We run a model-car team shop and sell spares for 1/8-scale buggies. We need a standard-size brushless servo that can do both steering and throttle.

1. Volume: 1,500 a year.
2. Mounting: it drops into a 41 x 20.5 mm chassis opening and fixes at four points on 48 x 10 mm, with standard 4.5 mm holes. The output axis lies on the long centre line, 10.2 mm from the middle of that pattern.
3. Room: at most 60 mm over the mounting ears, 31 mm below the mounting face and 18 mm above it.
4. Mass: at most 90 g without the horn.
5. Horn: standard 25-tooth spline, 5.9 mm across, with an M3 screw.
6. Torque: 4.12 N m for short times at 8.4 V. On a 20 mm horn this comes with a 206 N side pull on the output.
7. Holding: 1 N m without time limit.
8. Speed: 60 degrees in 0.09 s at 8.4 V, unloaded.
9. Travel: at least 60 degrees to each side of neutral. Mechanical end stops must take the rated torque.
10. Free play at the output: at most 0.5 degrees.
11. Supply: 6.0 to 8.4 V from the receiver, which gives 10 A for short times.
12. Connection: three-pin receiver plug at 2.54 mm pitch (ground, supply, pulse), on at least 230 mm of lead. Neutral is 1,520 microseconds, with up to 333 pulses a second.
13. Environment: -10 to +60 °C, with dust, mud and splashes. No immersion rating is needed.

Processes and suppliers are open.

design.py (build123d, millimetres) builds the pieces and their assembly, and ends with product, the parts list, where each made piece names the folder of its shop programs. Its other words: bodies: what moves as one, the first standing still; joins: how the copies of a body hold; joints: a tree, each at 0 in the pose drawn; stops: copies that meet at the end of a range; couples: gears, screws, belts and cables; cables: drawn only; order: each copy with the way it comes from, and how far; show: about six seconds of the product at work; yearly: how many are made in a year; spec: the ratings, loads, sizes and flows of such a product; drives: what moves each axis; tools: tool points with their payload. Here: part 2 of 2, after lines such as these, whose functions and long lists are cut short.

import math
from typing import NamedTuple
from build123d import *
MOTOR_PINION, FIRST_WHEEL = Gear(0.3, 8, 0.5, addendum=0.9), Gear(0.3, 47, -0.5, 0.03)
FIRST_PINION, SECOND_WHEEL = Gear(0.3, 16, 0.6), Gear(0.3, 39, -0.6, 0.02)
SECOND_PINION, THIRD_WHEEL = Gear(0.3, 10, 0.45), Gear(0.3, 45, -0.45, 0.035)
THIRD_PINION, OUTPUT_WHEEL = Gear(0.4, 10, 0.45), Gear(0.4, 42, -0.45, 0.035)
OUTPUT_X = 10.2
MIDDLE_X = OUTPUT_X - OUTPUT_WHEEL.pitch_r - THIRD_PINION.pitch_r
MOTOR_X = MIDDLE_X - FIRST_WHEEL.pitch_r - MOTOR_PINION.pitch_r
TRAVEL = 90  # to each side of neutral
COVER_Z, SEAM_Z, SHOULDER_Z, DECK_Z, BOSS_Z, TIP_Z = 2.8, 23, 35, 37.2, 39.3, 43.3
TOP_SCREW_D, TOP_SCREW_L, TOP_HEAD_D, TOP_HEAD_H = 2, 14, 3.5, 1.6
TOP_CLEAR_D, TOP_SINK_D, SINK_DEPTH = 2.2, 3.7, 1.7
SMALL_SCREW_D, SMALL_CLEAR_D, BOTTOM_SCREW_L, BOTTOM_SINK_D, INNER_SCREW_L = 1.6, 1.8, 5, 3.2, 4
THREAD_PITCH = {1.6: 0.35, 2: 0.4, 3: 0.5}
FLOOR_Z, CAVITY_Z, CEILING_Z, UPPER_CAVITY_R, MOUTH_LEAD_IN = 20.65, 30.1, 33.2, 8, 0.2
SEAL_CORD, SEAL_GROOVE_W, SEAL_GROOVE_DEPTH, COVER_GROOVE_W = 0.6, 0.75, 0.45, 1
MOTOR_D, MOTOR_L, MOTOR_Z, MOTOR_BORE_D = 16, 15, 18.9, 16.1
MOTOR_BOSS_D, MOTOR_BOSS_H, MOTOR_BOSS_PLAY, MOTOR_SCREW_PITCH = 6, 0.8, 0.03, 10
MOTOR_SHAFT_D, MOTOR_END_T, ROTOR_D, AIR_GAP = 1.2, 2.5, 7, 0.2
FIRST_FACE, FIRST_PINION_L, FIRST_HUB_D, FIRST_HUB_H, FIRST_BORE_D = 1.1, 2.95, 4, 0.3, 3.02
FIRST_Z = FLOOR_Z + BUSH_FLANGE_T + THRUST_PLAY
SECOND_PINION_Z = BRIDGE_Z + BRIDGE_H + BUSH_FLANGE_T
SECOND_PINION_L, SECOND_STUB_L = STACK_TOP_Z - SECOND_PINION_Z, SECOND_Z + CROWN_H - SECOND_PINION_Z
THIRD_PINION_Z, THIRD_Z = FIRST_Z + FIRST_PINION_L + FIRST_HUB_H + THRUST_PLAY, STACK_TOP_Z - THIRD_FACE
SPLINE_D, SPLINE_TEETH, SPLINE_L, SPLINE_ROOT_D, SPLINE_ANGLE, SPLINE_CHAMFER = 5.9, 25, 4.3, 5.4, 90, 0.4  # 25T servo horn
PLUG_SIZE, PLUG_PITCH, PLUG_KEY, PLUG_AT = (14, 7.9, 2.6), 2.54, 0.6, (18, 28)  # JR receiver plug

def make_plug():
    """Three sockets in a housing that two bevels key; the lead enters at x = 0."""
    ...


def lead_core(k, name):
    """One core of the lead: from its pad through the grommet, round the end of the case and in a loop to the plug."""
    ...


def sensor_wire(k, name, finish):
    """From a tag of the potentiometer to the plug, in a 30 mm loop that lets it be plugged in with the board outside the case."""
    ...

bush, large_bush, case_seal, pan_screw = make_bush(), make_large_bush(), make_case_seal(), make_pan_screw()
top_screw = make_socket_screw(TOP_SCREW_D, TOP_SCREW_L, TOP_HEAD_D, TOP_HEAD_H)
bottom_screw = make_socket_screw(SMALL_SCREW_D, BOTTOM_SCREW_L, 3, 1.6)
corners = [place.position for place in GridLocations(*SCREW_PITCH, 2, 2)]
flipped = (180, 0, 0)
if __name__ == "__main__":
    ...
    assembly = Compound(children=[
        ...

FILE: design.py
        Location((0, 0, SEAM_Z + SEAL_GROOVE_W / 2)) * case_seal,  # Case seal-1
        Location((0, 0, COVER_Z - SEAL_GROOVE_DEPTH / 2)) * case_seal,  # Case seal-2
        *[Location((at.X, at.Y, SHOULDER_Z - SINK_DEPTH)) * top_screw for at in corners],  # Top screw
        *[Location((at.X, at.Y, SINK_DEPTH), flipped) * bottom_screw for at in corners],  # Bottom screw
        Location((*PLUG_AT, 0)) * make_plug(),  # Plug-1
    ])

CASE_ALLOY, GEAR_STEEL, BUSH_ALLOY = "aluminium 6061-T6", "case-hardening steel 16MnCr5", "phosphor bronze"
BLACK, RED = "#1d1e22 anodised aluminium", "#b5353c anodised aluminium"
MOTOR = "slotted brushless motor 16 x 15 with Hall sensors, 8.4 V, 2.5 A continuous, 4200 rpm/V, 0.6 ohm, 21.6 mN m at 9.5 A"
POTENTIOMETER = "servo potentiometer 5k, conductive plastic, 11 mm, 220 degrees, split shaft"
UPPER_BEARING_NAME, LOWER_BEARING_NAME = "open ball bearing 686 6 x 13 x 3.5", "ball bearing MR126 6 x 12 x 3"
UP, DOWN, HORN_AT = [0, 0, 1], [0, 0, -1], [OUTPUT_X, 0, TIP_Z - SPLINE_L / 2]


def put(copies, side, travel):
    return {"put": copies, "from": side, "travel": travel}


def four(name):
    return [f"{name}-{k}" for k in (1, 2, 3, 4)]


def hinge(name, x, z):
    return {"name": name, "type": "hinge", "on": "case", "moves": name, "at": [x, 0, z], "axis": UP}


def mesh(fast, slow, small, large, between):
    return {"follows": fast, "drive": slow, "ratio": -large.teeth / small.teeth, "between": between}


product = {
    "name": "Standard-size brushless RC servo",
    "yearly": 1500,
    "pieces": {
        "Gear housing": {"folder": "gear_housing", "material": CASE_ALLOY, "finish": BLACK},
        "Middle case": {"folder": "middle_case", "material": CASE_ALLOY, "finish": BLACK},
        "Bottom cover": {"folder": "bottom_cover", "material": CASE_ALLOY, "finish": RED},
        "Name plate": {"folder": "name_plate", "material": "PET", "finish": "#ddd2ae plastic"},
        "Output shaft": {"folder": "output_shaft", "material": GEAR_STEEL, "finish": "steel"},
        "Third pinion": {"folder": "third_pinion", "material": GEAR_STEEL, "finish": "steel"},
        "Third wheel": {"folder": "third_wheel", "material": GEAR_STEEL, "finish": "steel"},
        "Second pinion": {"folder": "second_pinion", "material": GEAR_STEEL, "finish": "steel"},
        "Second wheel": {"folder": "second_wheel", "material": GEAR_STEEL, "finish": "steel"},
        "First pinion": {"folder": "first_pinion", "material": GEAR_STEEL, "finish": "steel"},
        "First wheel": {"folder": "first_wheel", "material": GEAR_STEEL, "finish": "steel"},
        "Motor pinion": {"folder": "motor_pinion", "material": GEAR_STEEL, "finish": "steel"},
        "Bridge": {"folder": "bridge", "material": "aluminium 7075-T6", "finish": "aluminium"},
        "Bush": {"folder": "bush", "material": BUSH_ALLOY, "finish": "bronze"},
        "Large bush": {"folder": "large_bush", "material": BUSH_ALLOY, "finish": "bronze"},
        "Board": {"folder": "board", "material": "FR4", "finish": "green plastic"},
        "Thermal pad": {"folder": "thermal_pad", "material": "silicone", "finish": "#8fa3cf rubber"},
        "Grommet": {"folder": "grommet", "material": "rubber NBR", "finish": "black rubber"},
        "Motor stator": {"bought": MOTOR, "material": "steel", "finish": "steel", "grams": 14.5, "threads": [
            {"male": False, "d": SMALL_SCREW_D, "pitch": THREAD_PITCH[SMALL_SCREW_D], "from": [0, y, 0], "to": [0, y, -MOTOR_END_T]}
            for y in (-MOTOR_SCREW_PITCH / 2, MOTOR_SCREW_PITCH / 2)]},
        "Motor rotor": {"bought": MOTOR, "material": "steel", "finish": "steel", "grams": 3},
        "Potentiometer case": {"bought": POTENTIOMETER, "material": "PBT-GF30", "finish": "#2f5f46 plastic", "grams": 0.8},
        "Potentiometer wiper": {"bought": POTENTIOMETER, "material": "brass", "finish": "brass", "grams": 0.9},
        "Upper bearing inner ring": {"bought": UPPER_BEARING_NAME, "material": "bearing steel 100Cr6", "finish": "steel", "grams": 0.45},
        "Upper bearing outer ring": {"bought": UPPER_BEARING_NAME, "material": "bearing steel 100Cr6", "finish": "steel", "grams": 1.45},
        "Lower bearing inner ring": {"bought": LOWER_BEARING_NAME, "material": "bearing steel 100Cr6", "finish": "steel", "grams": 0.35},
        "Lower bearing outer ring": {"bought": LOWER_BEARING_NAME, "material": "bearing steel 100Cr6", "finish": "steel", "grams": 0.95},
        "Sensor socket": {"bought": "JST SH socket BM03B-SRSS-TB, 3 pins at 1 mm", "material": "PA6", "finish": "#e9e2cf plastic", "grams": 0.07},
        "Sensor plug": {"bought": "JST SH plug SHR-03V-S, 3 pins at 1 mm", "material": "PBT-GF30", "finish": "white plastic", "grams": 0.04},
        "Shaft seal": {"bought": "ORING 5x1", "material": "rubber NBR", "finish": "black rubber"},
        "Case seal": {"bought": "O-ring 29 x 0.6", "material": "rubber NBR", "finish": "black rubber", "grams": 0.03},
        "Top screw": {"bought": "small-head socket screw M2 x 14", "material": "steel", "finish": "blackened steel", "grams": 0.4, "threads": [
            {"male": True, "d": TOP_SCREW_D, "pitch": THREAD_PITCH[TOP_SCREW_D], "from": [0, 0, 0], "to": [0, 0, -TOP_SCREW_L]}]},
        "Bottom screw": {"bought": "ISO4762 M1.6x5", "finish": "blackened steel"},
        "Pan screw": {"bought": "ISO7045 M1.6x4"},
        "Plug": {"bought": "JR servo plug, 3 pins at 2.54 mm, 8.4 V", "material": "PA6", "finish": "black plastic", "grams": 0.5},
    },
    "bodies": {
        "case": ["Middle case-1"],
        "output": ["Output shaft-1", "Upper bearing inner ring-1", "Lower bearing outer ring-1", "Lower bearing outer ring-2", "Potentiometer wiper-1"],
        "third gear": ["Third pinion-1", "Third wheel-1"],
        "second gear": ["Second pinion-1", "Second wheel-1"],
        "first gear": ["First pinion-1", "First wheel-1"],
        "rotor": ["Motor rotor-1", "Motor pinion-1"],
    },
    # Every screw is also set with medium thread locker, and teeth, journals and seals are greased
    "joins": [
        ["Motor pinion-1", "Motor rotor-1", "glue"],  # retaining compound: the hub is too thin for a press fit
        ["First pinion-1", "First wheel-1", "press"],  # in all three, the pinion's shortened teeth carry the torque
        ["Second pinion-1", "Second wheel-1", "press"],
        ["Third pinion-1", "Third wheel-1", "press"],
        ["Lower bearing outer ring-1", "Output shaft-1", "press"],
        ["Lower bearing outer ring-2", "Output shaft-1", "press"],
        ["Large bush-1", "Middle case-1", "press"],
        ["Large bush-2", "Gear housing-1", "press"],
        ["Bush-1", "Bridge-1", "press"],
        ["Bush-2", "Gear housing-1", "press"],
        ["Sensor socket-1", "Board-1", "solder"],
        ["Sensor plug-1", "Sensor socket-1", "press"],
        ["Board-1", "Motor stator-1", "solder"],
        ["Thermal pad-1", "Bottom cover-1", "glue"],
        ["Name plate-1", "Gear housing-1", "glue"],
    ],
    "joints": [
        {**hinge("output", OUTPUT_X, CEILING_Z), "range": [-TRAVEL, TRAVEL]},  # stop to stop; a radio's pulses use about two thirds of it
        hinge("third gear", MIDDLE_X, THIRD_Z),
        hinge("second gear", MOTOR_X, SECOND_PINION_Z + SECOND_STUB_L),
        hinge("first gear", MIDDLE_X, FIRST_Z + FIRST_FACE),
        hinge("rotor", MOTOR_X, MOTOR_Z),
    ],
    "stops": [{"joint": "output", "at": end, "between": ["Output shaft-1", "Gear housing-1"]} for end in (-TRAVEL, TRAVEL)],
    "couples": [
        mesh("third gear", "output", THIRD_PINION, OUTPUT_WHEEL, ["Third pinion-1", "Output shaft-1"]),
        mesh("second gear", "third gear", SECOND_PINION, THIRD_WHEEL, ["Second pinion-1", "Third wheel-1"]),
        mesh("first gear", "second gear", FIRST_PINION, SECOND_WHEEL, ["First pinion-1", "Second wheel-1"]),
        mesh("rotor", "first gear", MOTOR_PINION, FIRST_WHEEL, ["Motor pinion-1", "First wheel-1"]),
    ],
    # At 8.4 V the winding (0.6 ohm), bridge, shunt, lead and plug (0.14 together) would pass 11.3 A; U1 limits it to 9.5 A.
    # 21.6 mN m x 271 x 0.74 efficiency = 4.3 N m, and 35,300 rpm less 5% at no load / 271 = 124 rpm.
    "drives": [{"joint": "output", "by": ["Motor stator-1", "Motor rotor-1"], "rated": 4.12, "peak": 4.3, "speed": 740, "brake": False}],
    # 42 kg cm is a sideways pull of 21 kg on a 20 mm horn; with no horn drawn, the load stands at the spline's middle
    "tools": [{"on": "Output shaft-1", "at": HORN_AT, "payload_kg": 21}],
    # Rails: VBAT, 6.0 to 8.4 V and 9.5 A peak, from the receiver through the lead to J1; VMOT, the same behind shunt R1;
    # +3V3, 30 mA, from regulator U2.
    # Motor: half-bridges Q1 to Q6 (12 A), switched by gate drivers U3 to U5, drive its three phase pins, soldered into J2.
    # Hall sensors: five pins soldered into J3 give them +3V3 and ground and take their signals to controller U1.
    # Potentiometer: three wires and a keyed plug to J4; the wiper reaches the converter of U1. Pulse: third core of the lead to U1.
    # Protection: U1 reads the motor's current (R1 and amplifier U6), its temperature (thermistor R2 at the can) and the supply (R5, R6).
    # There is no brake, fan, fuse or stop button: U1 opens the bridges when the pulse ends, the supply sags or the motor runs hot.
    # The lead is one flat cable of about 265 mm, drawn as three shorter cores
    "cables": [
        lead_core(-1, "ground"), lead_core(0, "supply"), lead_core(1, "pulse"),
        sensor_wire(-1, "sensor ground", "black plastic"), sensor_wire(0, "sensor wiper", "yellow plastic"), sensor_wire(1, "sensor supply", "red plastic"),
    ],
    # The sensor wires are soldered to the potentiometer, and the lead with its grommet to the board, before these go in
    "order": [
        {"put": ["Middle case-1"]},
        put(["Large bush-1"], UP, 12),
        put(["Case seal-1"], UP, 10),
        {"group": "motor", "steps": [{"put": ["Motor stator-1", "Motor rotor-1"]}, put(["Motor pinion-1"], UP, 5)]},
        put(["@motor"], DOWN, 25),
        {"group": "first gear", "steps": [{"put": ["First wheel-1"]}, put(["First pinion-1"], UP, 5)]},
        put(["@first gear"], UP, 12),
        {"group": "bridge", "steps": [{"put": ["Bridge-1"]}, put(["Bush-1"], UP, 5)]},
        put(["@bridge"], UP, 12),
        put(["Pan screw-1", "Pan screw-2"], UP, 15),
        {"group": "second gear", "steps": [{"put": ["Second wheel-1"]}, put(["Second pinion-1"], UP, 6)]},
        put(["@second gear"], UP, 10),
        {"group": "output", "steps": [
            {"put": ["Output shaft-1"]}, *[put([f"Lower bearing inner ring-{k}", f"Lower bearing outer ring-{k}"], DOWN, 8) for k in (2, 1)]]},
        put(["@output"], UP, 15),
        {"group": "third gear", "steps": [{"put": ["Third wheel-1"]}, put(["Third pinion-1"], DOWN, 6)]},
        put(["@third gear"], UP, 26),
        put(["Upper bearing inner ring-1", "Upper bearing outer ring-1"], UP, 12),
        put(["Shaft seal-1"], UP, 8),
        {"group": "housing", "steps": [{"put": ["Gear housing-1"]}, put(["Large bush-2", "Bush-2"], DOWN, 15)]},
        put(["@housing"], UP, 22),
        put(four("Top screw"), UP, 26),
        put(["Potentiometer case-1", "Potentiometer wiper-1"], DOWN, 30),  # with output and wiper at neutral
        put(["Pan screw-3"], DOWN, 22),
        put(["Grommet-1"], DOWN, 8),
        {"group": "board", "steps": [{"put": ["Board-1"]}, put(["Sensor socket-1"], UP, 5), put(["Sensor plug-1"], UP, 5)]},
        put(["@board"], DOWN, 12),
        {"group": "cover", "steps": [{"put": ["Bottom cover-1"]}, put(["Thermal pad-1"], UP, 5), put(["Case seal-2"], UP, 5)]},
        put(["@cover"], DOWN, 6),
        put(four("Bottom screw"), DOWN, 9),
        put(["Name plate-1"], UP, 8),
        put(["Plug-1"], UP, 45),
    ],
    "show": [
        {"move": {"output": 60}, "seconds": 1},
        {"move": {"output": -60}, "seconds": 1.5},
        {"move": {"output": TRAVEL}, "seconds": 1.2},
        {"move": {"output": -TRAVEL}, "seconds": 1.5},
        {"move": {"output": 0}, "seconds": 0.8},
    ],
    "spec": {
        "size": [None, None, TIP_Z], "grams": 74.2, "volts": 8.4,
        "mates": [["Output shaft-1", "M3"]],
        "loads": [{"joint": "output", "newton_metres": 4.12}, {"on": "Output shaft-1", "newtons": 206, "way": [0, 1, 0], "at": HORN_AT}],
    },
}
